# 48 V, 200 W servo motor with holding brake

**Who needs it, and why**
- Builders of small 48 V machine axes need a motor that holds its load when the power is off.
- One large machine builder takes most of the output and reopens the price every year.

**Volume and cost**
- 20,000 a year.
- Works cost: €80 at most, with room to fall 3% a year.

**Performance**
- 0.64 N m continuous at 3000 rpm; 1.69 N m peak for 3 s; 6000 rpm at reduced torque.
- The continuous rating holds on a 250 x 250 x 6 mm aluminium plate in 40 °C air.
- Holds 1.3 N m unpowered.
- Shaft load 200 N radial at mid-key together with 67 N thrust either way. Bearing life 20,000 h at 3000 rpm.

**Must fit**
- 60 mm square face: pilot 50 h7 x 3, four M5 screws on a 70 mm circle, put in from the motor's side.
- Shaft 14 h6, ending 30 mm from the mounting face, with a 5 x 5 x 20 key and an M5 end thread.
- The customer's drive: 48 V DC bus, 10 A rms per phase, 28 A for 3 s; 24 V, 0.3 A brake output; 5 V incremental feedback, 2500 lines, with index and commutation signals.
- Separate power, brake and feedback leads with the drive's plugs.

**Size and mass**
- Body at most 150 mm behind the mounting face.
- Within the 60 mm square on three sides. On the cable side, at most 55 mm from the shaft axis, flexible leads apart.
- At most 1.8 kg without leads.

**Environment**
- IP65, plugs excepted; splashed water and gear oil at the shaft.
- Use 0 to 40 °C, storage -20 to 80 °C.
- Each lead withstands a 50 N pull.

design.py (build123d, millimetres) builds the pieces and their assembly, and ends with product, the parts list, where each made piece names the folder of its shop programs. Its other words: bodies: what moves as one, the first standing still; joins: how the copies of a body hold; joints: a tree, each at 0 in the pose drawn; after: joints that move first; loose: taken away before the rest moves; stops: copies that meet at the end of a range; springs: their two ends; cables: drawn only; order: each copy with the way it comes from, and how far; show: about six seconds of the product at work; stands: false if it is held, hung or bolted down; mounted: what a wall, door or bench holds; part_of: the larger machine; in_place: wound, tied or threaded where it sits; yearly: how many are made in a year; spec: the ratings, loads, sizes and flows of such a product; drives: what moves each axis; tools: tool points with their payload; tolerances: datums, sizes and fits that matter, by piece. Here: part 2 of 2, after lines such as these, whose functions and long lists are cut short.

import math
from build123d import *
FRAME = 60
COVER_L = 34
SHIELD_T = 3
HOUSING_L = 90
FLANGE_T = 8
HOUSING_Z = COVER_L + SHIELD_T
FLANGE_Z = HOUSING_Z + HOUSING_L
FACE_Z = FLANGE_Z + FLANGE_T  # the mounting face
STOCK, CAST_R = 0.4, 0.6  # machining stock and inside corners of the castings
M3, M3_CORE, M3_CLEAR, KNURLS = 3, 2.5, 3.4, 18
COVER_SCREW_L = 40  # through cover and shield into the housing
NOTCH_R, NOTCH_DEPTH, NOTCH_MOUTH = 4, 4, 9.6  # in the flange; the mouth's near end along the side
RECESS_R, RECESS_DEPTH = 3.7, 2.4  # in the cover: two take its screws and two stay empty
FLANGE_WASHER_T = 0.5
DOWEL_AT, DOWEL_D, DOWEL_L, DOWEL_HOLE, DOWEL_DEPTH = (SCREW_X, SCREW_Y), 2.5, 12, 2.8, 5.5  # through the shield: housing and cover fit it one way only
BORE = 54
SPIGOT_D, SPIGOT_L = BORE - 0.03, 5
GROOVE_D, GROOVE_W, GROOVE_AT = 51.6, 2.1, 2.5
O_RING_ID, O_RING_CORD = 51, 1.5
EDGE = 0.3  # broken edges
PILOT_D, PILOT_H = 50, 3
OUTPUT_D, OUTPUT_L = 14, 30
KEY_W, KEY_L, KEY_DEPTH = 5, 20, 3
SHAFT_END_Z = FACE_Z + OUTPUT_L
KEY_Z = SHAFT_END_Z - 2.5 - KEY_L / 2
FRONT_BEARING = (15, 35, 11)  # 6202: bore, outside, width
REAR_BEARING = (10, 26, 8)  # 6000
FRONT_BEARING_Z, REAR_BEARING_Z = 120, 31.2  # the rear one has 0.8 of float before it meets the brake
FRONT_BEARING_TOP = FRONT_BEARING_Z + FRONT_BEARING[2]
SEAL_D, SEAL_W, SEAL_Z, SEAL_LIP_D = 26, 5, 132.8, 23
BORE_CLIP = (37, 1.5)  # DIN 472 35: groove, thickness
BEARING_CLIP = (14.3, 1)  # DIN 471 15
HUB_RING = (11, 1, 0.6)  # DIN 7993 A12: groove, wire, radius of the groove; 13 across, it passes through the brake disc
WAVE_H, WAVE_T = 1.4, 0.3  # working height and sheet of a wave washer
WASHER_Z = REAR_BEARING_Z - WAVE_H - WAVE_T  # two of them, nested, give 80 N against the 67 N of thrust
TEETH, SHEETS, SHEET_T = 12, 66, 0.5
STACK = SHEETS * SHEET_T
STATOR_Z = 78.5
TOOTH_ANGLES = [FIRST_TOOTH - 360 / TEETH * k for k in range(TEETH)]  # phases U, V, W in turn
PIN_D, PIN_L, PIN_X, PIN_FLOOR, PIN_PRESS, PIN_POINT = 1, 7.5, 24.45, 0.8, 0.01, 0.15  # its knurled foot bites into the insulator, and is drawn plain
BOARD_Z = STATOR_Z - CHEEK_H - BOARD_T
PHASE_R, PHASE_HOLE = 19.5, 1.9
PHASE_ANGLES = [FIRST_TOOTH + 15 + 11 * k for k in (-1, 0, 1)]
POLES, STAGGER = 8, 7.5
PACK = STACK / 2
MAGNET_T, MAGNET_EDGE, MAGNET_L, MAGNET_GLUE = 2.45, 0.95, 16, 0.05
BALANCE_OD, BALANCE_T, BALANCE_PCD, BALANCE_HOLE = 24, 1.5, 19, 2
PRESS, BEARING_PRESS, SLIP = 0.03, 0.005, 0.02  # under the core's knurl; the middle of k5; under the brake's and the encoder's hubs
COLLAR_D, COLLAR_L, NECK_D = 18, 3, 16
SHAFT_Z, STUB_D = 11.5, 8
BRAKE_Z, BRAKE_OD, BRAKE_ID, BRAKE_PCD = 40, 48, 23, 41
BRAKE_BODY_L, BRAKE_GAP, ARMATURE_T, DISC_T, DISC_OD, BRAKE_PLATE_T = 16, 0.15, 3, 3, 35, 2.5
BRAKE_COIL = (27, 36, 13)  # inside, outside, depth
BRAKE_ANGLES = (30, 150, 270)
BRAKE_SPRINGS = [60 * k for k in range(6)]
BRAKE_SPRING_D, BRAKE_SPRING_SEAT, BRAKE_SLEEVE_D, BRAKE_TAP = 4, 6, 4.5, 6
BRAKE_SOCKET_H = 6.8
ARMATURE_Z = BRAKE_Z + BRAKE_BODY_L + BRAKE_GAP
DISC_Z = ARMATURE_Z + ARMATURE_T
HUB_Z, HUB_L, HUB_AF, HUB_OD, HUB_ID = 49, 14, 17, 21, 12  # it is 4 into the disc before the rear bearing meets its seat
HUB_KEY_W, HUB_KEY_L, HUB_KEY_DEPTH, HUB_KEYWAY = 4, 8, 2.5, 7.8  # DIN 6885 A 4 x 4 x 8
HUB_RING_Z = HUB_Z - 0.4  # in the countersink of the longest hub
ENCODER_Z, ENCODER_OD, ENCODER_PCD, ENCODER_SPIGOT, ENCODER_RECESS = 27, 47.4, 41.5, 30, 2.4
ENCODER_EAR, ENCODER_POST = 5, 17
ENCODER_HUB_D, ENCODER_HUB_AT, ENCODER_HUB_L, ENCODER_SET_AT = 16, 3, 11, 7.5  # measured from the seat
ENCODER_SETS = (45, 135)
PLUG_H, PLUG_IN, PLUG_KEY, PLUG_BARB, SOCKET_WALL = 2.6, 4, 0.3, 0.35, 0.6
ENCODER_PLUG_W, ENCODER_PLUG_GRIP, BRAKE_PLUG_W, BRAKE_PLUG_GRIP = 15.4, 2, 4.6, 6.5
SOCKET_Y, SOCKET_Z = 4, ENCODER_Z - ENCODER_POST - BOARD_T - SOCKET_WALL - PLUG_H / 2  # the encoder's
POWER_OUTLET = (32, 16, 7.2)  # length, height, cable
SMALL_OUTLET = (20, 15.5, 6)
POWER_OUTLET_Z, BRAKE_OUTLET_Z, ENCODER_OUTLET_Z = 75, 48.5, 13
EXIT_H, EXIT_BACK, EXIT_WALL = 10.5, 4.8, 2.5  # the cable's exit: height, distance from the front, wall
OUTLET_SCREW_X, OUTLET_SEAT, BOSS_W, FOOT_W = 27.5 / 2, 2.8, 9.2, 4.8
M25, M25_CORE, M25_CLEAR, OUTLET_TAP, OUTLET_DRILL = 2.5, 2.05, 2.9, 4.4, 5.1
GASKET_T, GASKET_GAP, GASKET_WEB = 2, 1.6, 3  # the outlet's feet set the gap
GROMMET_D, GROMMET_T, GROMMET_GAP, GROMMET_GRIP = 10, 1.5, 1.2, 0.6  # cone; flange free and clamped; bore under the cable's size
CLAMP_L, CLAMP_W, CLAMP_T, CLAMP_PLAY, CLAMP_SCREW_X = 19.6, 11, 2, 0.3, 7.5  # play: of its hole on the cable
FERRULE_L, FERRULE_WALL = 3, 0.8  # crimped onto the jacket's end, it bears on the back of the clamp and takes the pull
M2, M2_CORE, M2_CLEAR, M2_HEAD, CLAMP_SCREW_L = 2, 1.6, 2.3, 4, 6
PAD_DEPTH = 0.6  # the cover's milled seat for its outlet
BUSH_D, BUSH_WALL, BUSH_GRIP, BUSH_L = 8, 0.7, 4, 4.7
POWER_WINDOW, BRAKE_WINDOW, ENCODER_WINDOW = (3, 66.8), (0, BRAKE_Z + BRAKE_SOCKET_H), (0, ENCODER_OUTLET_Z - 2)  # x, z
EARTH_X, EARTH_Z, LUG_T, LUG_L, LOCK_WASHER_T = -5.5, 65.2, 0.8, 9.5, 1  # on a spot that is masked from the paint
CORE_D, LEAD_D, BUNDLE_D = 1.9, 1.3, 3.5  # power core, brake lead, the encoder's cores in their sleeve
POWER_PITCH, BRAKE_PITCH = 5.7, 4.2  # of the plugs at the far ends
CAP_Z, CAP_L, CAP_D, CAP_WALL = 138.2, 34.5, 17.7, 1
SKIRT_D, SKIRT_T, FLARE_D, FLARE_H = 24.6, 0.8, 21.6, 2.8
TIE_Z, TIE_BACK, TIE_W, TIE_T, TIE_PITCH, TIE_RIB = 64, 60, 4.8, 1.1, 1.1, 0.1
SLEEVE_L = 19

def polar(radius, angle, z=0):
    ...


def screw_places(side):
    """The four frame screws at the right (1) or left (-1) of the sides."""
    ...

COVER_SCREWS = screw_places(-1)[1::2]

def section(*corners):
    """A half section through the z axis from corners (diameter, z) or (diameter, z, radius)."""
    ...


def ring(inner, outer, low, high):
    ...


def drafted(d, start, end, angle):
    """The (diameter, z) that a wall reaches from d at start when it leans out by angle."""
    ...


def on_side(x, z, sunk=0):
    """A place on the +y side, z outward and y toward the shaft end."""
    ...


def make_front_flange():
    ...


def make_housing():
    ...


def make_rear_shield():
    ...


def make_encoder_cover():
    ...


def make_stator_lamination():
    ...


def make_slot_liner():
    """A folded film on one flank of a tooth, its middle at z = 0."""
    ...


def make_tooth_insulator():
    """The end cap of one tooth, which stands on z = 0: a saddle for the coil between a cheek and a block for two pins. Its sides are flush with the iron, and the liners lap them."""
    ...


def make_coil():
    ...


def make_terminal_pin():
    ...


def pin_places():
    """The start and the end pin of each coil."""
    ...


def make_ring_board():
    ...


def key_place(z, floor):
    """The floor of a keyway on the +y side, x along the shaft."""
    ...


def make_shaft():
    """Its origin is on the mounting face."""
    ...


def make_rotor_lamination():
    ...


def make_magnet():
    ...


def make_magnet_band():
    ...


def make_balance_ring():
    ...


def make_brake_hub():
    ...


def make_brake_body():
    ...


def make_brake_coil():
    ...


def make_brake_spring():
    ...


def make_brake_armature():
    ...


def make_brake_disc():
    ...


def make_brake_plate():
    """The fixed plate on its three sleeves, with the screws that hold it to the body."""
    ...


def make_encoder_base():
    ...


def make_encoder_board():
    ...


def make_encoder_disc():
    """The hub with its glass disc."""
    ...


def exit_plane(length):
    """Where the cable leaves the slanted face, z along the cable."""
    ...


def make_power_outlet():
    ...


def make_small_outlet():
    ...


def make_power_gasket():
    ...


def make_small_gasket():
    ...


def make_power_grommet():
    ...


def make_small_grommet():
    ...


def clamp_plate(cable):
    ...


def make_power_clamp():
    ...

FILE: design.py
def make_cable_clamp():
    return clamp_plate(SMALL_OUTLET[2])


# ---- Packing


def cap_outside():
    with BuildPart() as outside:
        revolve(section((0, 0), (SKIRT_D, 0), (SKIRT_D, SKIRT_T), (FLARE_D, SKIRT_T), (CAP_D, FLARE_H), (*drafted(CAP_D, FLARE_H, CAP_L, -0.55), 1.5), (0, CAP_L)), Axis.Z)
        with BuildSketch():  # the key's channel
            RectangleRounded(KEY_W + 3.2, OUTPUT_D / 2 + 3.8, 1.2, align=(Align.CENTER, Align.MIN))
        extrude(amount=CAP_L - 2, taper=0.55)
    return outside.part


def cap_room():
    inner, end = CAP_D - 2 * CAP_WALL, SHAFT_END_Z - CAP_Z
    with BuildPart() as room:
        revolve(section((0, 0), (FLARE_D - 1.4, 0), (inner, FLARE_H - 0.5), (*drafted(inner, FLARE_H, CAP_L - CAP_WALL, -0.55), 0.5), (0, CAP_L - CAP_WALL)), Axis.Z)
        with BuildSketch():
            RectangleRounded(KEY_W + 1.2, OUTPUT_D / 2 + 2.8, 0.4, align=(Align.CENTER, Align.MIN))
        extrude(amount=CAP_L - 2 - CAP_WALL, taper=0.55)
        for inside, low in ((OUTPUT_D / 2 - 0.35, end - 9), (5, end)):  # three ribs grip the shaft and stop on its end
            with BuildSketch(Plane.XY.offset(CAP_L)):
                with PolarLocations(inside, 3, 30):
                    Rectangle(4, 1, align=(Align.MIN, Align.CENTER))
            extrude(amount=low - CAP_L, taper=0.7, mode=Mode.SUBTRACT)
    return room.part


def make_shaft_cap():
    with BuildPart() as cap:
        add(cap_outside())
        add(cap_room(), mode=Mode.SUBTRACT)
    return cap.part


def make_cable_tie():
    """A ribbed strap in a loose loop over four corners of the housing that takes in the cables behind it; its middle is z = 0."""
    half = [(18.8, -29.85), (29.85, -18.8), (33.2, 0), (30.2, 22), (25, 42), (14, 56)]
    loop = Spline((0, TIE_BACK), *[(-x, y) for x, y in half[::-1]], (0, -33.4), *half, periodic=True)
    steps = 2 * round(loop.length / TIE_PITCH)
    stations = [(loop @ (k / steps), (loop % (k / steps)).cross(Vector(0, 0, 1))) for k in range(steps)]
    with BuildPart() as tie:
        with BuildSketch():
            Polygon(*[at + out * (TIE_T - TIE_RIB * (k % 2)) for k, (at, out) in enumerate(stations)], align=None)
            Polygon(*[at for at, _ in stations[::2]], align=None, mode=Mode.SUBTRACT)
        extrude(amount=TIE_W / 2, both=True)
        with Locations((0, TIE_BACK + 0.3)):  # the ratchet head
            Box(8, 5.6, 7.9, align=(Align.CENTER, Align.MIN, Align.CENTER))
    return tie.part


# ---- Other bought parts


def screw(d, length, head_d, head_h, key):
    """A socket screw with a knurled head, which stands on z = 0."""
    with BuildPart() as body:
        Cylinder(head_d / 2, head_h, align=(Align.CENTER, Align.CENTER, Align.MIN))
        fillet(body.edges().group_by(Axis.Z)[-1], 0.1 * d)
        revolve(section((0, 0), (d, 0), (d, 0.12 * d - length), (0.76 * d, -length), (0, -length)), Axis.Z)
        with BuildSketch(Plane.XY.offset(head_h)):
            RegularPolygon(key / 2, 6, major_radius=False)
        extrude(amount=-0.55 * head_h, mode=Mode.SUBTRACT)
        with BuildSketch(Plane.XY.offset(0.1 * head_h)):
            with PolarLocations(head_d / 2, KNURLS):
                Rectangle(0.08 * d, 0.08 * d, rotation=45)
        extrude(amount=0.75 * head_h, mode=Mode.SUBTRACT)
    return body.part


def make_frame_screw():
    return screw(M3, 10, 5.5, 3, 2.5)


def make_cover_screw():
    with BuildPart() as body:
        revolve(section((0, 2.4), (6, 2.4, 1.4), (6, 0), (M3, 0), (M3, 0.4 - COVER_SCREW_L), (2.3, -COVER_SCREW_L), (0, -COVER_SCREW_L)), Axis.Z)
        with BuildSketch(Plane.XY.offset(2.4)):
            Rectangle(3, 0.7)
            Rectangle(0.7, 3)
        extrude(amount=-1.4, mode=Mode.SUBTRACT)
    return body.part


def make_earth_screw():
    return screw(M3, 6, 5.5, 3, 2.5)


def make_lock_washer():
    """Pressed flat."""
    with BuildPart() as washer:
        revolve(ring(3.6, 5.6, 0, LOCK_WASHER_T), Axis.Z)
        with Locations((2.8, 0, LOCK_WASHER_T / 2)):
            Box(2.8, 0.2, 4, rotation=(30, 0, 0), mode=Mode.SUBTRACT)
    return washer.part


def make_flange_washer():
    """Pressed flat."""
    with BuildPart() as washer:
        revolve(ring(3.2, 5.5, 0, FLANGE_WASHER_T), Axis.Z)
        chamfer(washer.edges().group_by(Axis.Z)[0].filter_by(GeomType.CIRCLE).sort_by(SortBy.RADIUS)[-1], 0.3)
    return washer.part


def make_dowel():
    """A slotted spring pin, its middle at z = 0."""
    with BuildPart() as pin:
        Cylinder(DOWEL_D / 2, DOWEL_L)
        chamfer(pin.edges().filter_by(GeomType.CIRCLE), 0.25)
        Hole(DOWEL_D / 2 - 0.5)
        Box(0.3, DOWEL_D, DOWEL_L, align=(Align.CENTER, Align.MAX, Align.CENTER), mode=Mode.SUBTRACT)
    return pin.part


def make_outlet_screw():
    return screw(M25, 8, 4.5, 2.5, 2)


def make_clamp_screw():
    with BuildPart() as body:
        revolve(section((0, 0), (M2_HEAD, 0), (M2, (M2 - M2_HEAD) / 2), (M2, 0.2 - CLAMP_SCREW_L), (M2_CORE, -CLAMP_SCREW_L), (0, -CLAMP_SCREW_L)), Axis.Z)
        with BuildSketch():
            Rectangle(2, 0.5)
            Rectangle(0.5, 2)
        extrude(amount=-0.8, mode=Mode.SUBTRACT)
    return body.part


def make_set_screw():
    with BuildPart() as body:
        revolve(section((0, 0), (M3, 0), (M3, -3.65), (2.3, -4), (0, -4)), Axis.Z)
        with BuildSketch():
            RegularPolygon(0.75, 6, major_radius=False)
        extrude(amount=-1.5, mode=Mode.SUBTRACT)
    return body.part


def inner_ring(bore, outside, width):
    with BuildPart() as race:
        revolve(ring(bore, bore + 0.32 * (outside - bore), 0, width), Axis.Z)
    return race.part


def outer_ring(bore, outside, width):
    with BuildPart() as race:
        revolve(ring(bore + 0.35 * (outside - bore), outside, 0, width), Axis.Z)
        chamfer(race.edges().filter_by(GeomType.CIRCLE).group_by(SortBy.RADIUS)[-1], EDGE)
    return race.part


def make_front_inner_ring():
    return inner_ring(*FRONT_BEARING)


def make_front_outer_ring():
    return outer_ring(*FRONT_BEARING)


def make_rear_inner_ring():
    return inner_ring(*REAR_BEARING)


def make_rear_outer_ring():
    return outer_ring(*REAR_BEARING)


def shaft_circlip(groove, thickness, back, lug):
    with BuildPart() as clip:
        with BuildSketch():
            with Locations((0, 0.2 * back)):
                Circle(groove / 2 + 0.8 * back)
            with Locations((0, -0.3 * groove)):
                Rectangle(9.5, groove, align=(Align.CENTER, Align.MAX))
            Circle(groove / 2 + lug, mode=Mode.INTERSECT)
            Circle(groove / 2, mode=Mode.SUBTRACT)
            Rectangle(3, groove, align=(Align.CENTER, Align.MAX), mode=Mode.SUBTRACT)
            with Locations(polar(groove / 2 + lug / 2, -90 - 20), polar(groove / 2 + lug / 2, -90 + 20)):
                Circle(0.85, mode=Mode.SUBTRACT)
        extrude(amount=thickness)
    return clip.part


def make_bearing_circlip():
    return shaft_circlip(*BEARING_CLIP, 2.2, 3.6)


def make_hub_circlip():
    groove, wire, _ = HUB_RING
    with BuildPart() as clip:
        Torus((groove + wire) / 2, wire / 2, major_angle=330)
    return clip.part


def make_bore_circlip():
    outer = BORE_CLIP[0] / 2
    with BuildPart() as clip:
        with BuildSketch():
            Circle(outer)
            with Locations((0, -0.7)):
                Circle(outer - 2.7, mode=Mode.SUBTRACT)
            with PolarLocations(outer - 2.9, 2, -90 - 21.5, 43, endpoint=True):
                Circle(2.4)
                Circle(1.25, mode=Mode.SUBTRACT)
            Rectangle(6.8, 2 * outer, align=(Align.CENTER, Align.MAX), mode=Mode.SUBTRACT)
        extrude(amount=BORE_CLIP[1])
    return clip.part


def make_wave_washer():
    wave = (WAVE_H - WAVE_T) / 2
    rims = [Edge.make_spline([polar(d / 2, a, wave + wave * math.cos(math.radians(3 * a))) for a in range(0, 360, 10)], periodic=True) for d in (21.4, 25.6)]
    with BuildPart() as washer:
        extrude(Face.make_surface_from_curves(*rims), amount=WAVE_T, dir=(0, 0, 1))
    return washer.part


def make_shaft_seal():
    """Its back stands on z = 0. The sprung lip faces outward, against water and gear oil, and grease fills the room between it and the second lip."""
    d = FRONT_BEARING[0]
    with BuildPart() as seal:
        revolve(section((SEAL_D - 0.8, 0), (SEAL_D, 0.5), (SEAL_D, SEAL_W - 0.4), (SEAL_D - 0.8, SEAL_W), (SEAL_LIP_D, SEAL_W), (SEAL_LIP_D, 1.4), (d + 3.6, 1.4), (d + 3.6, SEAL_W - 0.3),
                        (d + 2, SEAL_W - 0.3), (d, SEAL_W - 1.4), (d + 2, 1.4), (d, 0.5), (d, 0.2), (d + 2, 0)), Axis.Z)
    return seal.part


def make_o_ring():
    with BuildPart() as seal:
        Torus((O_RING_ID + O_RING_CORD) / 2, O_RING_CORD / 2)
    return seal.part


def key(width, length):
    with BuildPart() as bar:
        with BuildSketch():
            SlotOverall(length, width)
        extrude(amount=width)
        chamfer(bar.edges().group_by(Axis.Z)[0] + bar.edges().group_by(Axis.Z)[-1], 0.25)
    return bar.part


def make_output_key():
    return key(KEY_W, KEY_L)


def make_hub_key():
    return key(HUB_KEY_W, HUB_KEY_L)


def make_earth_lug():
    with BuildPart() as lug:
        with BuildSketch():
            Circle(2.75)
            Rectangle(3, LUG_L - 1, align=(Align.CENTER, Align.MIN))
            Circle(1.6, mode=Mode.SUBTRACT)
        extrude(amount=LUG_T)
        with BuildSketch(Plane.XZ.offset(-LUG_L)):
            with Locations((0, 1.7)):
                Circle(1.65)
                Circle(0.85, mode=Mode.SUBTRACT)
        extrude(amount=5)
    return lug.part


def make_lead_bush():
    """Open at one side, so that it goes round a fitted lead. It lines a window and catches behind its wall; the collar lies on z = 0."""
    bore, collar = BUSH_D - 2 * BUSH_WALL, BUSH_D + 2 * BUSH_WALL
    with BuildPart() as bush:
        revolve(section((bore, BUSH_WALL, 0.5), (collar, BUSH_WALL), (collar, 0), (BUSH_D, 0), (BUSH_D, -BUSH_GRIP), (BUSH_D + 0.6, -BUSH_GRIP), (BUSH_D - 0.4, -BUSH_L), (bore, -BUSH_L, 0.3)), Axis.Z)
        with BuildSketch(Plane.XY.offset(-1)):
            Rectangle(collar, 0.8, rotation=45)
            Rectangle(collar, 0.8, rotation=-45)
        extrude(amount=-BUSH_L, mode=Mode.SUBTRACT)
        Box(collar, 0.3, 2 * BUSH_L, rotation=(0, 0, 45), align=(Align.MIN, Align.CENTER, Align.CENTER), mode=Mode.SUBTRACT)
    return bush.part


def ferrule(cable):
    """Its face that bears on the clamp is z = 0. The crimp bites 0.3 into the jacket and is drawn round"""
    with BuildPart() as sleeve:
        revolve(ring(cable, cable + 2 * FERRULE_WALL, -FERRULE_L, 0), Axis.Z)
    return sleeve.part


def make_power_ferrule():
    return ferrule(POWER_OUTLET[2])


def make_small_ferrule():
    return ferrule(SMALL_OUTLET[2])


def plug_nose(width):
    """What enters a socket, whose mouth is z = 0: a rib off the middle lets it in one way only."""
    with BuildPart() as nose:
        with BuildSketch():
            Rectangle(width, PLUG_H)
            with Locations((width / 4, PLUG_H / 2)):
                Rectangle(1, 2 * PLUG_KEY)
        extrude(amount=PLUG_IN)
    return nose.part


def inner_plug(width, grip):
    with BuildPart() as plug:
        add(plug_nose(width))
        Box(width + SOCKET_WALL, PLUG_H + SOCKET_WALL, grip, align=(Align.CENTER, Align.CENTER, Align.MAX))
        with BuildSketch(Plane.YZ):  # the latch's barb
            Polygon((-PLUG_H / 2, 1), (-PLUG_H / 2, 2.6), (-PLUG_H / 2 - PLUG_BARB, 1.2), (-PLUG_H / 2 - PLUG_BARB, 1), align=None)
        extrude(amount=0.8, both=True)
    return plug.part


def socket(width):
    with BuildPart() as shell:
        Box(width + 2 * SOCKET_WALL, PLUG_H + 2 * SOCKET_WALL, PLUG_IN + 1, align=(Align.CENTER, Align.CENTER, Align.MIN))
        add(plug_nose(width), mode=Mode.SUBTRACT)
        with Locations((0, 0, 0.95)):  # the barb's window
            Box(2, PLUG_H, 2, align=(Align.CENTER, Align.MAX, Align.MIN), mode=Mode.SUBTRACT)
    return shell.part


def make_inner_plug():
    return inner_plug(ENCODER_PLUG_W, ENCODER_PLUG_GRIP)


def make_encoder_socket():
    return socket(ENCODER_PLUG_W)


def make_coil_plug():
    return inner_plug(BRAKE_PLUG_W, BRAKE_PLUG_GRIP)


def make_brake_socket():
    return socket(BRAKE_PLUG_W)


def make_cable_sleeve():
    with BuildPart() as sleeve:
        revolve(ring(POWER_OUTLET[2], POWER_OUTLET[2] + 1, 0, SLEEVE_L), Axis.Z)
    return sleeve.part


def latch_plug(columns, pitch):
    """A plug with two rows of contacts; the wires enter at z = 0 and the latch is at -x."""
    with BuildPart() as plug:
        with BuildSketch():
            RectangleRounded(pitch * columns + 1.2, 2 * pitch + 1.2, 0.5)
        extrude(amount=13)
        with BuildSketch():
            with GridLocations(pitch, pitch, columns, 2):
                Rectangle(pitch - 1, pitch - 1)
        extrude(amount=5, mode=Mode.SUBTRACT)
        with BuildSketch(Plane.XY.offset(13)):
            with GridLocations(pitch, pitch, columns, 2):
                RectangleRounded(pitch - 0.6, pitch - 0.6, 0.6)
                Circle(pitch / 2 - 1, mode=Mode.SUBTRACT)
        extrude(amount=10.5)
        side = -pitch * columns / 2 - 0.6
        with BuildSketch(Plane.XZ):
            Polygon((side, 10), (side, 12.5), (side - 1.4, 12.5), (side - 1.4, 20), (side - 0.6, 20), (side - 2.2, 22), (side - 4.4, 6), (side - 5, 4.6), (side - 2.6, 4.6), (side - 1.8, 10), align=None)
        extrude(amount=1.7, both=True)
    return plug.part


def make_power_plug():
    return latch_plug(2, POWER_PITCH)


def make_brake_plug():
    return latch_plug(1, BRAKE_PITCH)


def make_encoder_plug():
    """The contact housing; the cable enters its back shell at z = 0."""
    with BuildPart() as plug:
        with Locations((3, 0, 32.3)):
            Box(18, 14, 4.2, align=(Align.CENTER, Align.CENTER, Align.MIN))
        with BuildSketch(Plane.XY.offset(22.6)):  # two tabs hold the shell
            with Locations((0, -6.25), (0, 6.25)):
                Rectangle(4.2, 1.5)
        extrude(amount=9.7)
        with BuildSketch(Plane.XY.offset(36.5)):
            with Locations((4.5, 0)):
                RectangleRounded(15, 11, 0.6)
                with GridLocations(2.8, 3.2, 5, 3):
                    Rectangle(1.8, 1.8, mode=Mode.SUBTRACT)
                with GridLocations(2.8, 11, 4, 2):
                    Rectangle(0.6, 0.8, mode=Mode.SUBTRACT)
        extrude(amount=9.2)
    return plug.part


def make_plug_shell():
    with BuildPart() as shell:
        with BuildSketch(Plane.XZ):
            Polygon((-6, 0), (6, 0), (6, 8.4), (10.5, 19.2), (10.5, 32.3), (-10.5, 32.3), (-10.5, 19.2), (-6, 8.4), align=None)
        extrude(amount=7, both=True)
        fillet(shell.edges(), 0.5)
        with Locations((0, -7, 22.6), (0, 7, 22.6)):
            Box(4.2, 3, 10, align=(Align.CENTER, Align.CENTER, Align.MIN), mode=Mode.SUBTRACT)
        Hole(SMALL_OUTLET[2] / 2, 8)
    return shell.part


# ---- Places
FLIP = Rot(180, 0, 0)
TOOTH_PLACES = [Rot(0, 0, a) * Pos(0, 0, STATOR_Z) for a in TOOTH_ANGLES]
OUTLET_SEATS = [on_side(0, POWER_OUTLET_Z), on_side(0, BRAKE_OUTLET_Z), on_side(0, ENCODER_OUTLET_Z, PAD_DEPTH)]
OUTLET_PLACES = [seat * Pos(0, 0, GASKET_GAP) for seat in OUTLET_SEATS]
EXITS = [place * exit_plane(size[0]).location for place, size in zip(OUTLET_PLACES, (POWER_OUTLET, SMALL_OUTLET, SMALL_OUTLET))]
CLAMP_DEPTH = EXIT_WALL + GROMMET_GAP + CLAMP_T
PACK_PLACES = [Pos(0, 0, STATOR_Z), Pos(0, 0, STATOR_Z + STACK) * Rot(0, 180, 0)]
MAGNET_PLACES = [(STATOR_Z + row * PACK + (PACK - MAGNET_L) / 2, STAGGER * (row - 0.5) + 360 / POLES * k) for row in (0, 1) for k in range(POLES)]  # z, angle
INNER_PLUG = Plane((0, SOCKET_Y, SOCKET_Z), x_dir=(1, 0, 0), z_dir=(0, -1, 0)).location
COIL_PLUG = Plane((0, BRAKE_OD / 2, BRAKE_Z + BRAKE_SOCKET_H), x_dir=(1, 0, 0), z_dir=(0, -1, 0)).location
ENCODER_PLUG = Pos(-26.7, 60, 64.7) * Rot(0, -24, 0)
BRAKE_PLUG = Pos(-33, 73, 48.2) * Rot(0, 17, 0)
POWER_PLUG = Pos(-24, 38, 75) * Rot(0, 0, -90)
POWER_LOOP = [(-0.5, 55, 100), (-3.5, 60, 115), (-10.5, 62, 149), (-28.5, 52, 161), (-49.5, 39, 150), (-64, 29, 103), (-67, 27.5, 96.5), (-71.5, 24.5, 86.5),
              (-94.5, 10.5, 45.5), (-95, 10.5, 26.5), (-86, 15.5, 13.5), (-69.5, 24, 9.5)]
BRAKE_LOOP = [(0.5, 53.5, 65.5), (9, 71, 96), (-0.5, 76, 120.5), (-13, 69.5, 135.5), (-29, 56, 136.5), (-46, 36.5, 125), (-58, 25, 109), (-69.5, 17.5, 81),
              (-75.5, 8.5, 48.5), (-73, 9.5, 29.5), (-60, 16.5, 16), (-44, 31.5, 12), (-30, 52, 16), (-25, 64.5, 24.5)]
ENCODER_LOOP = [(-0.5, 54, 34), (-1.5, 58, 47), (-6.5, 54.5, 71.5), (-9.5, 51, 107.5), (-20, 41, 119), (-34, 28.5, 115.5), (-53.5, 14, 86), (-68, 4, 63.5),
                (-73.5, 1.5, 45), (-72.5, 4, 26.5), (-63, 11.5, 10.5), (-49, 23.5, 2.5), (-33, 36.5, 3.5), (-22.5, 49, 16.5), (-18.5, 57.5, 38)]
SLEEVE = Plane((-52.2, 30, 17.6), z_dir=(14, 5, 11.7)).location

if __name__ == "__main__":
    lamination, liner, insulator, coil, pin = make_stator_lamination(), make_slot_liner(), make_tooth_insulator(), make_coil(), make_terminal_pin()
    rotor_sheet, magnet, balance_ring, spring, lead_bush = make_rotor_lamination(), make_magnet(), make_balance_ring(), make_brake_spring(), make_lead_bush()
    frame_screw, cover_screw, outlet_screw, clamp_screw, set_screw = make_frame_screw(), make_cover_screw(), make_outlet_screw(), make_clamp_screw(), make_set_screw()
    o_ring, small_outlet, small_gasket, small_grommet, clamp = make_o_ring(), make_small_outlet(), make_small_gasket(), make_small_grommet(), make_cable_clamp()
    wave_washer, flange_washer, small_ferrule = make_wave_washer(), make_flange_washer(), make_small_ferrule()
    assembly = Compound(children=[
        Pos(0, 0, HOUSING_Z) * make_housing(),  # Housing-1
        Pos(0, 0, FLANGE_Z) * make_front_flange(),  # Front flange-1
        Pos(0, 0, COVER_L) * make_rear_shield(),  # Rear shield-1
        Pos(0, 0, 0) * make_encoder_cover(),  # Encoder cover-1
        *[Pos(0, 0, z) * o_ring for z in (FLANGE_Z - GROOVE_AT, HOUSING_Z + GROOVE_AT, COVER_L - GROOVE_AT)],  # O-ring
        Pos(*DOWEL_AT, COVER_L + SHIELD_T / 2) * make_dowel(),  # Dowel pin-1
        *[Pos(x, y, FACE_Z - NOTCH_DEPTH) * flange_washer for x, y in screw_places(1)],  # Flange washer
        *[Pos(x, y, FACE_Z - NOTCH_DEPTH + FLANGE_WASHER_T) * frame_screw for x, y in screw_places(1)],  # Flange screw
        *[Pos(x, y, COVER_L) * FLIP * frame_screw for x, y in screw_places(1)],  # Shield screw
        *[Pos(x, y, RECESS_DEPTH) * FLIP * cover_screw for x, y in COVER_SCREWS],  # Cover screw
        *[place * Pos(0, 0, i * SHEET_T) * lamination for place in TOOTH_PLACES for i in range(SHEETS)],  # Stator lamination
        *[place * Pos(0, 0, STACK / 2) * turn * liner for place in TOOTH_PLACES for turn in (Rot(0, 0, 0), FLIP)],  # Slot liner
        *[place * end * insulator for place in TOOTH_PLACES for end in (FLIP, Pos(0, 0, STACK))],  # Tooth insulator
        *[Pos(0, 0, STATOR_Z - PIN_FLOOR - PIN_L) * place * pin for pair in pin_places() for place in pair],  # Terminal pin
        *[place * coil for place in TOOTH_PLACES],  # Stator coil
        Pos(0, 0, BOARD_Z) * make_ring_board(),  # Ring board-1
        Pos(0, 0, FACE_Z) * make_shaft(),  # Shaft-1
        *[place * Pos(0, 0, i * SHEET_T) * rotor_sheet for place in PACK_PLACES for i in range(SHEETS // 2)],  # Rotor lamination
        *[Pos(0, 0, z) * Rot(0, 0, angle) * magnet for z, angle in MAGNET_PLACES],  # Rotor magnet
        Pos(0, 0, STATOR_Z) * make_magnet_band(),  # Magnet band-1
        *[Pos(0, 0, z) * balance_ring for z in (STATOR_Z + STACK, STATOR_Z - BALANCE_T)],  # Balance ring
        key_place(KEY_Z, OUTPUT_D / 2 - KEY_DEPTH).location * make_output_key(),  # Output key-1
        key_place(HUB_Z + HUB_L / 2, HUB_ID / 2 - HUB_KEY_DEPTH).location * make_hub_key(),  # Hub key-1
        Pos(0, 0, HUB_Z) * make_brake_hub(),  # Brake hub-1
        Pos(0, 0, HUB_RING_Z) * make_hub_circlip(),  # Hub circlip-1
        Pos(0, 0, FRONT_BEARING_Z) * make_front_inner_ring(),  # Front bearing inner ring-1
        Pos(0, 0, FRONT_BEARING_Z) * make_front_outer_ring(),  # Front bearing outer ring-1
        Pos(0, 0, FRONT_BEARING_Z - BORE_CLIP[1]) * make_bore_circlip(),  # Bore circlip-1
        Pos(0, 0, FRONT_BEARING_TOP) * make_bearing_circlip(),  # Bearing circlip-1
        Pos(0, 0, SEAL_Z) * make_shaft_seal(),  # Shaft seal-1
        Pos(0, 0, REAR_BEARING_Z) * make_rear_inner_ring(),  # Rear bearing inner ring-1
        Pos(0, 0, REAR_BEARING_Z) * make_rear_outer_ring(),  # Rear bearing outer ring-1

        *[Pos(0, 0, WASHER_Z + k * WAVE_T) * wave_washer for k in (0, 1)],  # Wave washer
        Pos(0, 0, BRAKE_Z) * make_brake_body(),  # Brake body-1
        Pos(0, 0, BRAKE_Z + BRAKE_BODY_L - BRAKE_COIL[2]) * make_brake_coil(),  # Brake coil-1
        *[Pos(polar(BRAKE_PCD / 2, a, BRAKE_Z + BRAKE_SPRING_SEAT)) * spring for a in BRAKE_SPRINGS],  # Brake spring
        Pos(0, 0, ARMATURE_Z) * make_brake_armature(),  # Brake armature-1
        Pos(0, 0, DISC_Z) * make_brake_disc(),  # Brake disc-1
        Pos(0, 0, BRAKE_Z + BRAKE_BODY_L) * make_brake_plate(),  # Brake plate-1
        COIL_PLUG * make_brake_socket(),  # Brake socket-1
        *[Pos(polar(BRAKE_PCD / 2, a, COVER_L - STOCK)) * FLIP * frame_screw for a in BRAKE_ANGLES],  # Brake screw
        Pos(0, 0, ENCODER_Z) * make_encoder_base(),  # Encoder base-1
        Pos(0, 0, ENCODER_Z) * make_encoder_board(),  # Encoder board-1
        INNER_PLUG * make_encoder_socket(),  # Encoder socket-1
        Pos(0, 0, ENCODER_Z) * make_encoder_disc(),  # Encoder disc-1
        *[Pos(polar(ENCODER_PCD / 2, a, ENCODER_Z - ENCODER_EAR)) * FLIP * frame_screw for a in (0, 180)],  # Encoder screw
        *[Rot(0, 0, a) * Pos(ENCODER_HUB_D / 2 - 0.01, 0, ENCODER_Z - ENCODER_SET_AT) * Rot(0, 90, 0) * set_screw for a in ENCODER_SETS],  # Encoder set screw
        *[place * lead_bush for place in (on_side(*POWER_WINDOW), on_side(*BRAKE_WINDOW), on_side(*ENCODER_WINDOW, PAD_DEPTH))],  # Lead bush
        on_side(EARTH_X, EARTH_Z) * make_earth_lug(),  # Earth lug-1
        on_side(EARTH_X, EARTH_Z, -LUG_T) * make_lock_washer(),  # Lock washer-1
        on_side(EARTH_X, EARTH_Z, -LUG_T - LOCK_WASHER_T) * make_earth_screw(),  # Earth screw-1
        EXITS[0] * Pos(0, 0, -CLAMP_DEPTH) * make_power_ferrule(),  # Power ferrule-1
        *[place * Pos(0, 0, -CLAMP_DEPTH) * small_ferrule for place in EXITS[1:]],  # Small ferrule
        COIL_PLUG * make_coil_plug(),  # Coil plug-1
        INNER_PLUG * make_inner_plug(),  # Inner plug-1
        OUTLET_SEATS[0] * make_power_gasket(),  # Power gasket-1
        *[seat * small_gasket for seat in OUTLET_SEATS[1:]],  # Small gasket
        OUTLET_PLACES[0] * make_power_outlet(),  # Power outlet-1
        *[place * small_outlet for place in OUTLET_PLACES[1:]],  # Small outlet
        EXITS[0] * Pos(0, 0, -EXIT_WALL) * make_power_grommet(),  # Power grommet-1
        *[place * Pos(0, 0, -EXIT_WALL) * small_grommet for place in EXITS[1:]],  # Small grommet
        EXITS[0] * Pos(0, 0, -CLAMP_DEPTH) * make_power_clamp(),  # Power clamp-1
        *[place * Pos(0, 0, -CLAMP_DEPTH) * clamp for place in EXITS[1:]],  # Cable clamp
        *[place * Pos(side * CLAMP_SCREW_X, 0) * clamp_screw for place in EXITS for side in (-1, 1)],  # Clamp screw
        *[place * Pos(side * OUTLET_SCREW_X, 0, OUTLET_SEAT) * outlet_screw for place in OUTLET_PLACES for side in (-1, 1)],  # Outlet screw
        POWER_PLUG * make_power_plug(),  # Power plug-1
        BRAKE_PLUG * make_brake_plug(),  # Brake plug-1
        ENCODER_PLUG * make_encoder_plug(),  # Encoder plug-1
        ENCODER_PLUG * make_plug_shell(),  # Encoder plug shell-1
        SLEEVE * make_cable_sleeve(),  # Cable sleeve-1
        Pos(0, 0, CAP_Z) * make_shaft_cap(),  # Shaft cap-1
        Pos(0, 0, TIE_Z) * make_cable_tie(),  # Cable tie-1
    ])


def copies(name, count, first=1):
    return [f"{name}-{n}" for n in range(first, first + count)]


def point(place, x=0, y=0, z=0):
    return list((place * Pos(x, y, z)).position)


def heading(place, way=1):
    return list(Plane(place).z_dir * way)


def through(place, x=0, y=0, z=0, way=1):
    return point(place, x, y, z), heading(place, way)


def cable(d, finish, *way):
    """A cable on the frame through points, or (point, direction) pairs."""
    points = [w[0] if len(w) == 2 else w for w in way]
    stations = []
    for k, w in enumerate(way):
        steps = [(Vector(b) - Vector(a)).normalized() for a, b in zip(points[max(k - 1, 0) : k + 1], points[max(k, 1) : k + 2])]
        stations.append(["frame", list(points[k]), list(w[1] if len(w) == 2 else sum(steps, Vector()).normalized())])
    return {"d": d, "finish": finish, "through": stations}


def made(folder, material, finish, **more):
    return {"folder": folder, "material": material, "finish": finish, **more}


def bought(name, material, finish, grams, **more):
    return {"bought": name, "material": material, "finish": finish, "grams": grams, **more}


def put(names, way=None, travel=None):
    return {"put": [names] if isinstance(names, str) else names, **({"from": list(way), "travel": travel} if way else {})}


def tooth_sheets(k):
    return copies("Stator lamination", SHEETS, SHEETS * k + 1)


def stacked(sheets, way):
    """The die presses each sheet onto the one before, and delivers a finished pack."""
    return [put(sheets[0]), *[put(sheet, way, 3) for sheet in sheets[1:]]]


def tooth_steps(k):
    rear, front = copies("Tooth insulator", 2, 2 * k + 1)
    return {"group": f"tooth {k + 1}", "steps": [
        *stacked(tooth_sheets(k), UP),
        *[put(liner, polar(side, TOOTH_ANGLES[k] + 90), 10) for liner, side in zip(copies("Slot liner", 2, 2 * k + 1), (1, -1))],
        put(rear, DOWN, 5), put(front, UP, 5), put(copies("Terminal pin", 2, 2 * k + 1), DOWN, 8), {"put": [f"Stator coil-{k + 1}"], "in_place": "wound"}]}


def tooth_joins(k):
    sheets, next_sheets = tooth_sheets(k), tooth_sheets((k + 1) % TEETH)
    caps, pins, coil = copies("Tooth insulator", 2, 2 * k + 1), copies("Terminal pin", 2, 2 * k + 1), f"Stator coil-{k + 1}"
    return [*[[a, b, "press"] for a, b in zip(sheets, sheets[1:])],  # each peg swells tight in the next sheet's pit, and is drawn size for size
            *[[sheets[i], next_sheets[i], "weld"] for i in (4, SHEETS // 2, -5)],  # one laser seam down the floor of the groove, 2 short of each end, joins all sheets between these
            [caps[0], sheets[0], "glue"], [caps[1], sheets[-1], "glue"],  # peg and coil hold the caps, the coil the liners, and the impregnating varnish bonds them
            *[[liner, sheets[SHEETS // 2], "glue"] for liner in copies("Slot liner", 2, 2 * k + 1)],
            *[join for pin in pins for join in ([pin, caps[0], "press"], [pin, coil, "solder"], [pin, "Ring board-1", "solder"])]]


def outlet_steps(k, size, copy):
    """Gasket and outlet wait further along their cable until its end is connected; the clamp is drawn tight last, from outside"""
    inward, outward = heading(OUTLET_PLACES[k], -1), heading(EXITS[k])
    shell, bush, seal, sleeve = [f"{size} {name}-{copy}" for name in ("outlet", "grommet", "gasket", "ferrule")]
    return [put(f"Lead bush-{k + 1}", BACK, 10), put(sleeve, BACK, 10), {"group": f"outlet {k + 1}", "steps": [
        put(shell), {"put": [bush], "path": [heading(EXITS[k], -2.5), heading(OUTLET_PLACES[k], -15)]},
        put(CLAMPS[k], inward, 15), put(copies("Clamp screw", 2, 2 * k + 1), outward, 10)]},
        put(seal, BACK, 10), put(f"@outlet {k + 1}", BACK, 10), put(copies("Outlet screw", 2, 2 * k + 1), BACK, 25)]


def tapped(start, end):
    return {"male": False, "d": M3, "pitch": 0.5, "from": list(start), "to": list(end)}


UP, DOWN, BACK = (0, 0, 1), (0, 0, -1), (0, 1, 0)
BRAKE = "spring-applied holding brake 1.5 N m, 24 V 7 W, with varistor and socket, 48 x 25"
ENCODER = "optical kit encoder 48 mm with shroud, 2500 lines with index and UVW, 5 V 120 mA, 300 kHz, bore 8"
ENCODER_CONNECTOR = "15-way crimp plug with back shell, 50 V 1 A"
ROTOR_SHEETS, MAGNETS, BRAKE_SPRING_COPIES = copies("Rotor lamination", SHEETS), copies("Rotor magnet", 2 * POLES), copies("Brake spring", len(BRAKE_SPRINGS))
PACKS, CLAMPS = [ROTOR_SHEETS[: SHEETS // 2], ROTOR_SHEETS[SHEETS // 2 :]], ["Power clamp-1", *copies("Cable clamp", 2)]
PEAK_AMPS = 28  # rms; the drive allows it for 3 s
CORE_COLOURS, LEAD_COLOURS = ("red plastic", "yellow plastic", "blue plastic", "green plastic"), ("red plastic", "black plastic")
JACKET, BRAKE_JACKET_END, BRAKE_JACKET_WAY = "#2c2c36 rubber", (-26, 71, 35), (-0.3, 0.3, 0.9)
POWER_JACKET_END = (-22, 38, 60)
JACKET_ENDS, JACKET_EXITS = [through(place, z=-CLAMP_DEPTH - FERRULE_L) for place in EXITS], [through(place, z=2) for place in EXITS]

product = {
    "name": "Brushless servo motor 48 V 200 W, 60 mm frame, with holding brake and encoder",
    "yearly": 20000,
    "part_of": "machine axis with a servo drive",
    "stands": False,
    "mounted": ["Front flange-1"],
    "pieces": {
        "Housing": made("housing", "aluminium 6063-T6", "#17171f paint"),
        "Front flange": made("front_flange", "aluminium A380", "aluminium"),
        "Rear shield": made("rear_shield", "aluminium A380", "aluminium"),
        "Encoder cover": made("encoder_cover", "aluminium A380", "aluminium"),
        "Stator lamination": made("stator_lamination", "electrical steel M400-50A", "steel"),
        "Slot liner": made("slot_liner", "PET", "white plastic"),  # class B polyester film
        "Tooth insulator": made("tooth_insulator", "PBT-GF30 V0", "#e8e2cf plastic"),
        "Terminal pin": made("terminal_pin", "brass C260", "tin"),
        "Stator coil": made("stator_coil", "copper", "copper", flexible=True),
        "Ring board": made("ring_board", "FR4", "green"),
        "Shaft": made("shaft", "steel C45", "steel"),
        "Rotor lamination": made("rotor_lamination", "electrical steel M400-50A", "steel"),
        "Balance ring": made("balance_ring", "aluminium 5052-H32", "aluminium"),
        "Brake hub": made("brake_hub", "sintered steel", "steel"),
        "Power outlet": made("power_outlet", "PA6-GF30 V0", "black plastic"),
        "Small outlet": made("small_outlet", "PA6-GF30 V0", "black plastic"),
        "Power gasket": made("power_gasket", "rubber NBR", "black rubber"),
        "Small gasket": made("small_gasket", "rubber NBR", "black rubber"),
        "Power grommet": made("power_grommet", "rubber NBR", "black rubber"),
        "Small grommet": made("small_grommet", "rubber NBR", "black rubber"),
        "Power clamp": made("power_clamp", "galvanised steel DX51D", "zinc steel"),
        "Cable clamp": made("cable_clamp", "galvanised steel DX51D", "zinc steel"),
        "Shaft cap": made("shaft_cap", "LDPE", "#ece6e6 plastic", flexible=True),
        "Rotor magnet": bought("arc magnet NdFeB N45SH, 7.4 x 2.45 x 16", "neodymium", "nickel", 1.7),
        "Magnet band": bought("resin-impregnated glass roving 0.1", "glass fibre", "#c9b77a plastic", 0.5),
        "Front bearing inner ring": {"bought": "BEARING 6202"},
        "Front bearing outer ring": {"bought": "BEARING 6202"},
        "Rear bearing inner ring": {"bought": "BEARING 6000"},
        "Rear bearing outer ring": {"bought": "BEARING 6000"},
        "Bore circlip": bought("bore circlip DIN 472 35 x 1.5, groove 37 x 1.6", "spring steel", "blackened steel", 3.3, flexible=True),
        "Bearing circlip": bought("shaft circlip DIN 471 15 x 1, groove 14.3 x 1.1", "spring steel", "blackened steel", 0.7, flexible=True),
        "Hub circlip": bought("round wire snap ring DIN 7993 A12, on a shaft 12, wire 1", "spring steel", "blackened steel", 0.2, flexible=True),
        "Wave washer": bought("wave spring washer for bearing 6000, 25.6 x 21.4 x 0.3, 40 N", "spring steel", "bright steel", 0.4, flexible=True),
        "Shaft seal": bought("rotary shaft seal 15 x 26 x 5, type AS, FKM, greased", "rubber FKM", "black rubber", 4),
        "O-ring": {"bought": "ORING 51x1.5", "material": "rubber NBR"},
        "Output key": bought("parallel key DIN6885 A 5 x 5 x 20, steel C45", "steel C45", "bright steel", 3.7),
        "Hub key": bought("parallel key DIN6885 A 4 x 4 x 8, steel C45", "steel C45", "bright steel", 0.9),
        "Brake body": bought(BRAKE, "mild steel S235", "zinc steel", 120, threads=[tapped(polar(BRAKE_PCD / 2, a), polar(BRAKE_PCD / 2, a, BRAKE_TAP)) for a in BRAKE_ANGLES]),
        "Brake coil": bought(BRAKE, "copper", "copper", 36),
        "Brake spring": bought(BRAKE, "spring steel", "bright steel", 0.3),
        "Brake armature": bought(BRAKE, "mild steel S235", "steel", 32),
        "Brake disc": bought(BRAKE, "friction lining", "#4a3b30 plastic", 4),
        "Brake plate": bought(BRAKE, "mild steel S235", "zinc steel", 30),
        "Brake socket": bought(BRAKE, "PA66", "white plastic", 0.3),
        "Encoder base": bought(ENCODER, "aluminium", "aluminium", 28),
        "Encoder board": bought(ENCODER, "FR4", "green", 7),
        "Encoder socket": bought(ENCODER, "PA66", "white plastic", 1),
        "Encoder disc": bought(ENCODER, "aluminium and glass", "aluminium", 7,
                               threads=[tapped(polar(ENCODER_HUB_D / 2, a, -ENCODER_SET_AT), polar(STUB_D / 2, a, -ENCODER_SET_AT)) for a in ENCODER_SETS]),
        # All screws but the earth screw go in with thread lock, which also seals the threads of the clamp screws
        "Flange screw": {"bought": "ISO4762 M3x10", "finish": "blackened steel"},
        "Flange washer": bought("ribbed lock washer M3, 3.2 x 5.5 x 0.5", "spring steel", "blackened steel", 0.06),
        "Dowel pin": bought("slotted spring pin ISO 8752 2.5 x 12, heavy duty, 4.38 kN", "spring steel", "blackened steel", 0.3, flexible=True),
        "Shield screw": {"bought": "ISO4762 M3x10", "finish": "blackened steel"},
        "Brake screw": {"bought": "ISO4762 M3x10", "finish": "blackened steel"},
        "Encoder screw": {"bought": "ISO4762 M3x10", "finish": "blackened steel"},
        "Cover screw": bought("pan head screw DIN 7985 M3 x 40", "steel", "blackened steel", 2.3,
                              threads=[{"male": True, "d": M3, "pitch": 0.5, "from": [0, 0, 0], "to": [0, 0, -COVER_SCREW_L]}]),
        "Earth screw": {"bought": "ISO4762 M3x6"},
        "Lock washer": bought("spring lock washer M3, DIN 7980, square section, 3.1 x 5.6 x 1", "spring steel", "zinc steel", 0.1),
        "Outlet screw": {"bought": "ISO4762 M2.5x8", "finish": "blackened steel"},
        "Clamp screw": bought("countersunk screw ISO 7046 M2 x 6, cross recess", "steel", "blackened steel", 0.2,
                              threads=[{"male": True, "d": M2, "pitch": 0.4, "from": [0, 0, (M2 - M2_HEAD) / 2], "to": [0, 0, -CLAMP_SCREW_L]}]),
        "Encoder set screw": {"bought": "ISO4026 M3x4"},
        "Lead bush": bought("open snap bush for an 8 hole, nylon", "PA66", "black plastic", 0.1, flexible=True),
        "Power ferrule": bought("crimp ferrule for a 7.2 jacket, 8.8 x 3", "brass", "brass", 0.5),
        "Small ferrule": bought("crimp ferrule for a 6 jacket, 7.6 x 3", "brass", "brass", 0.4),
        "Coil plug": bought("2-way crimp plug, keyed and latching, 2.0 pitch, 100 V 2 A", "PA66", "white plastic", 0.2),
        "Inner plug": bought("15-way crimp plug, keyed and latching, 1.0 pitch, 50 V 1 A", "PA66", "white plastic", 0.3),
        "Earth lug": bought("bare ring terminal 1.25 mm2, M3", "copper", "tin", 0.5),
        "Power plug": bought("4-way crimp plug, keyed and latching, 5.7 pitch, 600 V 30 A", "PA66", "#eee3cc plastic", 7),
        "Brake plug": bought("2-way crimp plug, 4.2 pitch, 300 V 9 A", "PA66", "#eee3cc plastic", 2),
        "Encoder plug": bought(ENCODER_CONNECTOR, "PA66", "#eee3cc plastic", 5),
        "Encoder plug shell": bought(ENCODER_CONNECTOR, "PA66", "#22242e plastic", 5),
        "Cable sleeve": bought("heat-shrink sleeve 9.5 x 19", "rubber", "black rubber", 0.3),
        "Cable tie": bought("cable tie 4.8 x 300, nylon, 220 N", "PA66", "#e4e6da plastic", 2, flexible=True),
    },
    "bodies": {
        "frame": ["Housing-1"],
        "rotor": ["Shaft-1", *ROTOR_SHEETS, *MAGNETS, "Magnet band-1", *copies("Balance ring", 2), "Output key-1", "Hub key-1", "Brake hub-1", "Hub circlip-1", "Brake disc-1",
                  "Front bearing inner ring-1", "Rear bearing inner ring-1", "Bearing circlip-1", "Encoder disc-1", *copies("Encoder set screw", 2)],  # the brake disc also floats along its hub
        "armature": ["Brake armature-1"],
        "cap": ["Shaft cap-1"],
    },
    "joins": [
        *[join for k in range(TEETH) for join in tooth_joins(k)],
        *[[tooth_sheets(k)[SHEETS // 2], "Housing-1", "press"] for k in range(0, TEETH, 3)],
        *[[name, "Shaft-1", "press"] for name in (*ROTOR_SHEETS, *copies("Balance ring", 2), "Output key-1", "Hub key-1")],  # core and rings on the knurl; the keys are a light drive in P9 keyways, drawn size for size
        *[[a, b, "press"] for pack in PACKS for a, b in zip(pack, pack[1:])],
        ["Brake hub-1", "Shaft-1", "glue"],  # retaining compound keeps it from fretting on its key
        *[[f"{end} bearing inner ring-1", "Shaft-1", "press"] for end in ("Front", "Rear")],
        *[[name, PACKS[k // POLES][SHEETS // 4], "glue"] for k, name in enumerate(MAGNETS)],  # each to all sheets under it
        ["Balance ring-1", PACKS[1][0], "glue"], ["Balance ring-2", PACKS[0][0], "glue"],
        *[["Magnet band-1", name, "tie"] for name in MAGNETS[::POLES]],  # wound round all sixteen and cured
        ["Bore circlip-1", "Front flange-1", "snap"], ["Bearing circlip-1", "Shaft-1", "snap"], ["Hub circlip-1", "Shaft-1", "snap"],
        ["Shaft seal-1", "Front flange-1", "press"], ["Dowel pin-1", "Rear shield-1", "press"],
        ["Inner plug-1", "Encoder socket-1", "snap"], ["Coil plug-1", "Brake socket-1", "snap"],
        *[[name, wall, "snap"] for name, wall in zip(copies("Lead bush", 3), ("Housing-1", "Housing-1", "Encoder cover-1"))],
        ["Cable tie-1", "Housing-1", "tie"],
    ],
    "joints": [
        {"name": "shaft", "type": "hinge", "on": "frame", "moves": "rotor", "at": [0, 0, FACE_Z], "axis": UP, "after": {"brake": BRAKE_GAP}},
        {"name": "brake", "type": "slide", "on": "frame", "moves": "armature", "at": [0, 0, ARMATURE_Z], "axis": DOWN, "range": [0, BRAKE_GAP]},  # the coil draws it off the disc
        {"name": "cap", "type": "slide", "on": "rotor", "moves": "cap", "at": [0, 0, SHAFT_END_Z], "axis": UP, "range": [0, 45], "loose": True},
    ],
    "stops": [{"joint": "brake", "at": 0, "between": ["Brake armature-1", "Brake disc-1"]}, {"joint": "brake", "at": BRAKE_GAP, "between": ["Brake armature-1", "Brake body-1"]}],
    "springs": [{"copy": name, "from": ["frame", polar(BRAKE_PCD / 2, a, BRAKE_Z + BRAKE_SPRING_SEAT)], "to": ["armature", polar(BRAKE_PCD / 2, a, ARMATURE_Z)]}
                for name, a in zip(BRAKE_SPRING_COPIES, BRAKE_SPRINGS)],
    "drives": [{"joint": "shaft", "by": [tooth_sheets(0)[SHEETS // 4], MAGNETS[0]], "rated": 0.64, "peak": 1.69, "speed": 18000, "brake": True}],
    "tools": [{"on": "Shaft-1", "at": [0, 0, KEY_Z], "payload_kg": 6.8}],
    # Power rail: the drive's three phases, 48 V DC bus, 10 A rated and 28 A peak for 3 s, which warm the cores by 9 K; four 1.25 mm2 cores run unbroken from the 30 A power plug to the ring board (U, V, W) and to the earth lug.
    # These cores are insulated with ETFE for 150 C, as the ring board runs as hot as the winding; their 105 C jacket ends in the outlet.
    # Brake rail: the drive's brake output, 24 V, 0.3 A; two cores run from the brake plug to the coil plug in the brake's socket, and the coil has a varistor across it.
    # Encoder rail: the drive's 5 V, 120 mA; 14 screened cores run from the encoder plug to the inner plug on the encoder's board.
    # Current limit, overload trip and stop circuit are in the drive: it slows the shaft, cuts the brake rail and then removes torque.
    "cables": [
        # The three jackets, from their ferrules to their plugs; the cores run on inside them undrawn
        cable(POWER_OUTLET[2], JACKET, JACKET_ENDS[0], JACKET_EXITS[0], *POWER_LOOP, through(SLEEVE), through(SLEEVE, z=SLEEVE_L), (-26, 38.5, 43), (POWER_JACKET_END, UP)),
        cable(SMALL_OUTLET[2], JACKET, JACKET_ENDS[1], JACKET_EXITS[1], *BRAKE_LOOP, (BRAKE_JACKET_END, BRAKE_JACKET_WAY)),
        cable(SMALL_OUTLET[2], JACKET, JACKET_ENDS[2], JACKET_EXITS[2], *ENCODER_LOOP, through(ENCODER_PLUG), through(ENCODER_PLUG, z=7)),
        # Phases from the ring board, earth from its lug, and the same four cores at the plug
        *[cable(CORE_D, colour, (polar(PHASE_R, a, BOARD_Z), DOWN), ((POWER_WINDOW[0] + CORE_D * k, 26, POWER_WINDOW[1] - 1.1), BACK), ((POWER_WINDOW[0] + CORE_D * k, 27, POWER_WINDOW[1] - 1.1), BACK),
                ((POWER_WINDOW[0] / 2 + CORE_D * k, 33.7, 73), (-0.2, 0, 1)), through(EXITS[0], -CORE_D * k, -0.8, -CLAMP_DEPTH - FERRULE_L))
          for k, a, colour in zip((1, 0, -1), PHASE_ANGLES, CORE_COLOURS)],
        cable(CORE_D, CORE_COLOURS[3], *[(point(on_side(EARTH_X, EARTH_Z), 0, y, 1.7), UP) for y in (LUG_L - 3, LUG_L)], through(EXITS[0], 1.5, 1.5, -CLAMP_DEPTH - FERRULE_L)),
        *[cable(CORE_D, colour, (point(Pos(POWER_JACKET_END) * Rot(0, 0, -90), x, y), UP), *[through(POWER_PLUG, x * POWER_PITCH / 2, y * POWER_PITCH / 2, z) for z in (0, 5)])
          for (x, y), colour in zip(((-1, -1), (1, -1), (1, 1), (-1, 1)), CORE_COLOURS)],
        # The brake's leads at the coil plug and at the far plug
        *[cable(LEAD_D, colour, through(COIL_PLUG, side, z=-BRAKE_PLUG_GRIP, way=-1), through(EXITS[1], -side, 0, -CLAMP_DEPTH - FERRULE_L)) for side, colour in zip((-1, 1), LEAD_COLOURS)],
        *[cable(LEAD_D, colour, (point(Pos(BRAKE_JACKET_END), y=0.8 * side), BRAKE_JACKET_WAY), *[through(BRAKE_PLUG, 0.9, side * BRAKE_PITCH / 2, z) for z in (0, 5)])
          for side, colour in zip((-1, 1), LEAD_COLOURS)],
        # The encoder's cores run in one sleeve straight from the socket to the window, and leave no loop in the cover
        cable(BUNDLE_D, "grey plastic", through(INNER_PLUG, z=-ENCODER_PLUG_GRIP, way=-1), ((0, 16.5, SOCKET_Z), (0, 1, 0.1)), ((0, 25, 9.5), (0, 1, 0.3)), ((0, 30, 10.6), (0, 1, 0.25)), JACKET_ENDS[2]),
    ],
    "order": [
        put("Housing-1"),
        *[tooth_steps(k) for k in range(TEETH)],
        {"group": "stator", "steps": [put("@tooth 1"), *[put(f"@tooth {k}", UP, 50) for k in range(2, TEETH + 1)], put("Ring board-1", DOWN, 8)]},
        put("@stator", UP, 65),  # into the housing at 180 C, with 0.1 of play, on a mandrel that keys into the slot openings and is clocked by the housing's flats
        # The power cable's cores come in through their window, and are soldered to the board from the open rear end
        put("Earth lug-1", BACK, 10), put("Lock washer-1", BACK, 10), put("Earth screw-1", BACK, 10), *outlet_steps(0, "Power", 1),
        {"group": "rear pack", "steps": stacked(PACKS[0], UP)}, {"group": "front pack", "steps": stacked(PACKS[1], DOWN)},
        {"group": "rotor", "steps": [
            put("Shaft-1"), put("Balance ring-1", DOWN, 105), put("@front pack", DOWN, 105), put("@rear pack", DOWN, 90), put("Balance ring-2", DOWN, 75),
            *[put(name, polar(1, angle), 10) for name, (_, angle) in zip(MAGNETS, MAGNET_PLACES)], {"put": ["Magnet band-1"], "in_place": "wound"},
            put("Hub key-1", BACK, 8), put("Brake hub-1", DOWN, 60), put("Hub circlip-1", DOWN, 50)]},
        {"group": "front", "steps": [
            put("Front flange-1"), put(["Front bearing inner ring-1", "Front bearing outer ring-1"], DOWN, 20), put("Bore circlip-1", DOWN, 10),
            put("@rotor", DOWN, 55), put("Bearing circlip-1", UP, 40), put("O-ring-1", DOWN, 120)]},
        put("@front", UP, 125), put(copies("Flange washer", 4), UP, 10), put(copies("Flange screw", 4), UP, 15),
        {"group": "rear", "steps": [
            put("Rear shield-1"), put("Dowel pin-1", UP, 12), *[put(name, UP, 15) for name in copies("Wave washer", 2)], put(["Rear bearing inner ring-1", "Rear bearing outer ring-1"], UP, 15),
            put(["Brake body-1", "Brake coil-1", *BRAKE_SPRING_COPIES, "Brake armature-1", "Brake disc-1", "Brake plate-1", "Brake socket-1"], UP, 10),
            put(copies("Brake screw", 3), DOWN, 20), put("O-ring-2", UP, 30), put("O-ring-3", DOWN, 10)]},
        # The shaft is turned by hand until the disc slides onto the hub; only then does a sleeve through the shield's middle press the inner ring on.
        # An anvil backs the shaft from the open front of the flange, so no force goes through the front bearing's balls
        put("@rear", DOWN, 60), put(copies("Shield screw", 4), DOWN, 20),
        put("Shaft seal-1", UP, 40),  # once the anvil is off; a sleeve leads it over keyway and shoulder
        put("Coil plug-1", BACK, 12), *outlet_steps(1, "Small", 1),
        # The kit's setting plate holds the disc at its gap while the set screws are tightened at electrical zero
        put(["Encoder base-1", "Encoder board-1", "Encoder socket-1", "Encoder disc-1"], DOWN, 25),
        *[put(name, polar(1, a), 25) for name, a in zip(copies("Encoder set screw", 2), ENCODER_SETS)], put(copies("Encoder screw", 2), DOWN, 30),
        # The encoder's cable is drawn out through the window as the cover goes on
        put("Inner plug-1", BACK, 6), put("Encoder cover-1", DOWN, 35), put(copies("Cover screw", 2), DOWN, 45), *outlet_steps(2, "Small", 2),
        put("Cable sleeve-1", heading(SLEEVE, -1), 20), put("Power plug-1", UP, 10), put("Brake plug-1", BACK, 15),
        put(["Encoder plug-1", "Encoder plug shell-1"], heading(ENCODER_PLUG), 20),
        put("Output key-1", BACK, 8), put("Shaft cap-1", UP, 30), {"put": ["Cable tie-1"], "in_place": "tied"},
    ],
    "show": [{"move": {"cap": 45}, "seconds": 1}, {"move": {"brake": BRAKE_GAP}, "seconds": 0.3}, {"move": {"shaft": 180}, "seconds": 1}, {"move": {"shaft": -90}, "seconds": 1},
             {"move": {"shaft": 1080}, "seconds": 2.5, "steady": True}, {"move": {"brake": 0}, "seconds": 0.3}],
    # The spigots have 0.015 to 0.091 of play in their bores, and the four lengths that set the wave washers add up to 0.2 either way
    "tolerances": {
        "Front flange": {"general": "ISO 2768-mK", "datums": [polar(FRAME / 2 - 2, 0), polar(SPIGOT_D / 2, 0, -0.7)], "features": [
            {"at": polar(SPIGOT_D / 2, 0, -0.7), "size": "js7"}, {"at": polar(PILOT_D / 2, 0, FLANGE_T + 2), "size": "h7", "position": 0.02},
            {"at": polar(FRONT_BEARING[1] / 2, 0), "size": "H6", "position": 0.02, "ra": 0.8}, {"at": polar(FRONT_BEARING[1] / 2 - 2, 0, FRONT_BEARING_TOP - FLANGE_Z), "place": 0.05}]},
        "Rear shield": {"general": "ISO 2768-mK", "datums": [polar(FRAME / 2 - 1.5, 0, SHIELD_T), polar(SPIGOT_D / 2, 0, SHIELD_T + 0.7)], "features": [
            {"at": polar(SPIGOT_D / 2, 0, SHIELD_T + 0.7), "size": "js7"}, {"at": polar(SPIGOT_D / 2, 0, -0.7), "size": "js7", "position": 0.04},
            {"at": polar(REAR_BEARING[1] / 2, 0), "size": "H6", "position": 0.02, "ra": 0.8}, {"at": polar(REAR_BEARING[1] / 2 - 1.5, 0, WASHER_Z - COVER_L), "place": 0.05},
            {"at": polar((ENCODER_SPIGOT - SLIP) / 2, 90, ENCODER_Z - COVER_L - 1), "size": "js7", "position": 0.03}]},
        "Housing": {"general": "ISO 2768-mK", "datums": [polar(FRAME / 2 - 1.5, 90, HOUSING_L), polar(BORE / 2, 0, STATOR_Z + STACK / 2 - HOUSING_Z)], "features": [
            {"at": polar(BORE / 2, 0, STATOR_Z + STACK / 2 - HOUSING_Z), "size": "H6"}, {"at": polar(BORE / 2, 0, GROOVE_AT), "size": "H7", "position": 0.03},
            {"at": polar(FRAME / 2 - 1.5, 90), "place": 0.05}]},
        "Encoder cover": {"general": "ISO 2768-mK", "features": [{"at": polar(BORE / 2, 0, COVER_L - GROOVE_AT), "size": "H8"}]},
        "Shaft": {"general": "ISO 2768-mK", "datums": [polar(COLLAR_D / 2 - 0.7, 0, FRONT_BEARING_Z - FACE_Z), polar(FRONT_BEARING[0] / 2, 0, FRONT_BEARING_Z + 5 - FACE_Z)], "features": [
            {"at": polar(OUTPUT_D / 2, 0, OUTPUT_L / 2), "size": "h6", "position": 0.01, "ra": 0.8},
            {"at": polar(FRONT_BEARING[0] / 2, 0, FRONT_BEARING_Z + 5 - FACE_Z), "size": "js5", "ra": 0.4},  # js5 on the bearing seats as drawn is k5
            {"at": polar(REAR_BEARING[0] / 2, 0, REAR_BEARING_Z + 4 - FACE_Z), "size": "js5", "position": 0.01, "ra": 0.4},
            {"at": polar(REAR_BEARING[0] / 2 + 0.4, 0, REAR_BEARING_Z + REAR_BEARING[2] - FACE_Z), "place": 0.05}]},
    },
    "spec": {
        "grams": 1590, "volts": 48, "watts": 240, "ip": 65, "rpm": 3000, "celsius": [-20, 80],
        "loads": [{"on": "Shaft-1", "newtons": 200, "way": [1, 0, 0], "at": [0, 0, KEY_Z]}, {"on": "Shaft-1", "newtons": 67, "way": DOWN, "at": [0, 0, SHAFT_END_Z]},
                  {"joint": "shaft", "newton_metres": 1.69}],
        "mates": [["Front flange-1", "PCD 70"]],
    },
}
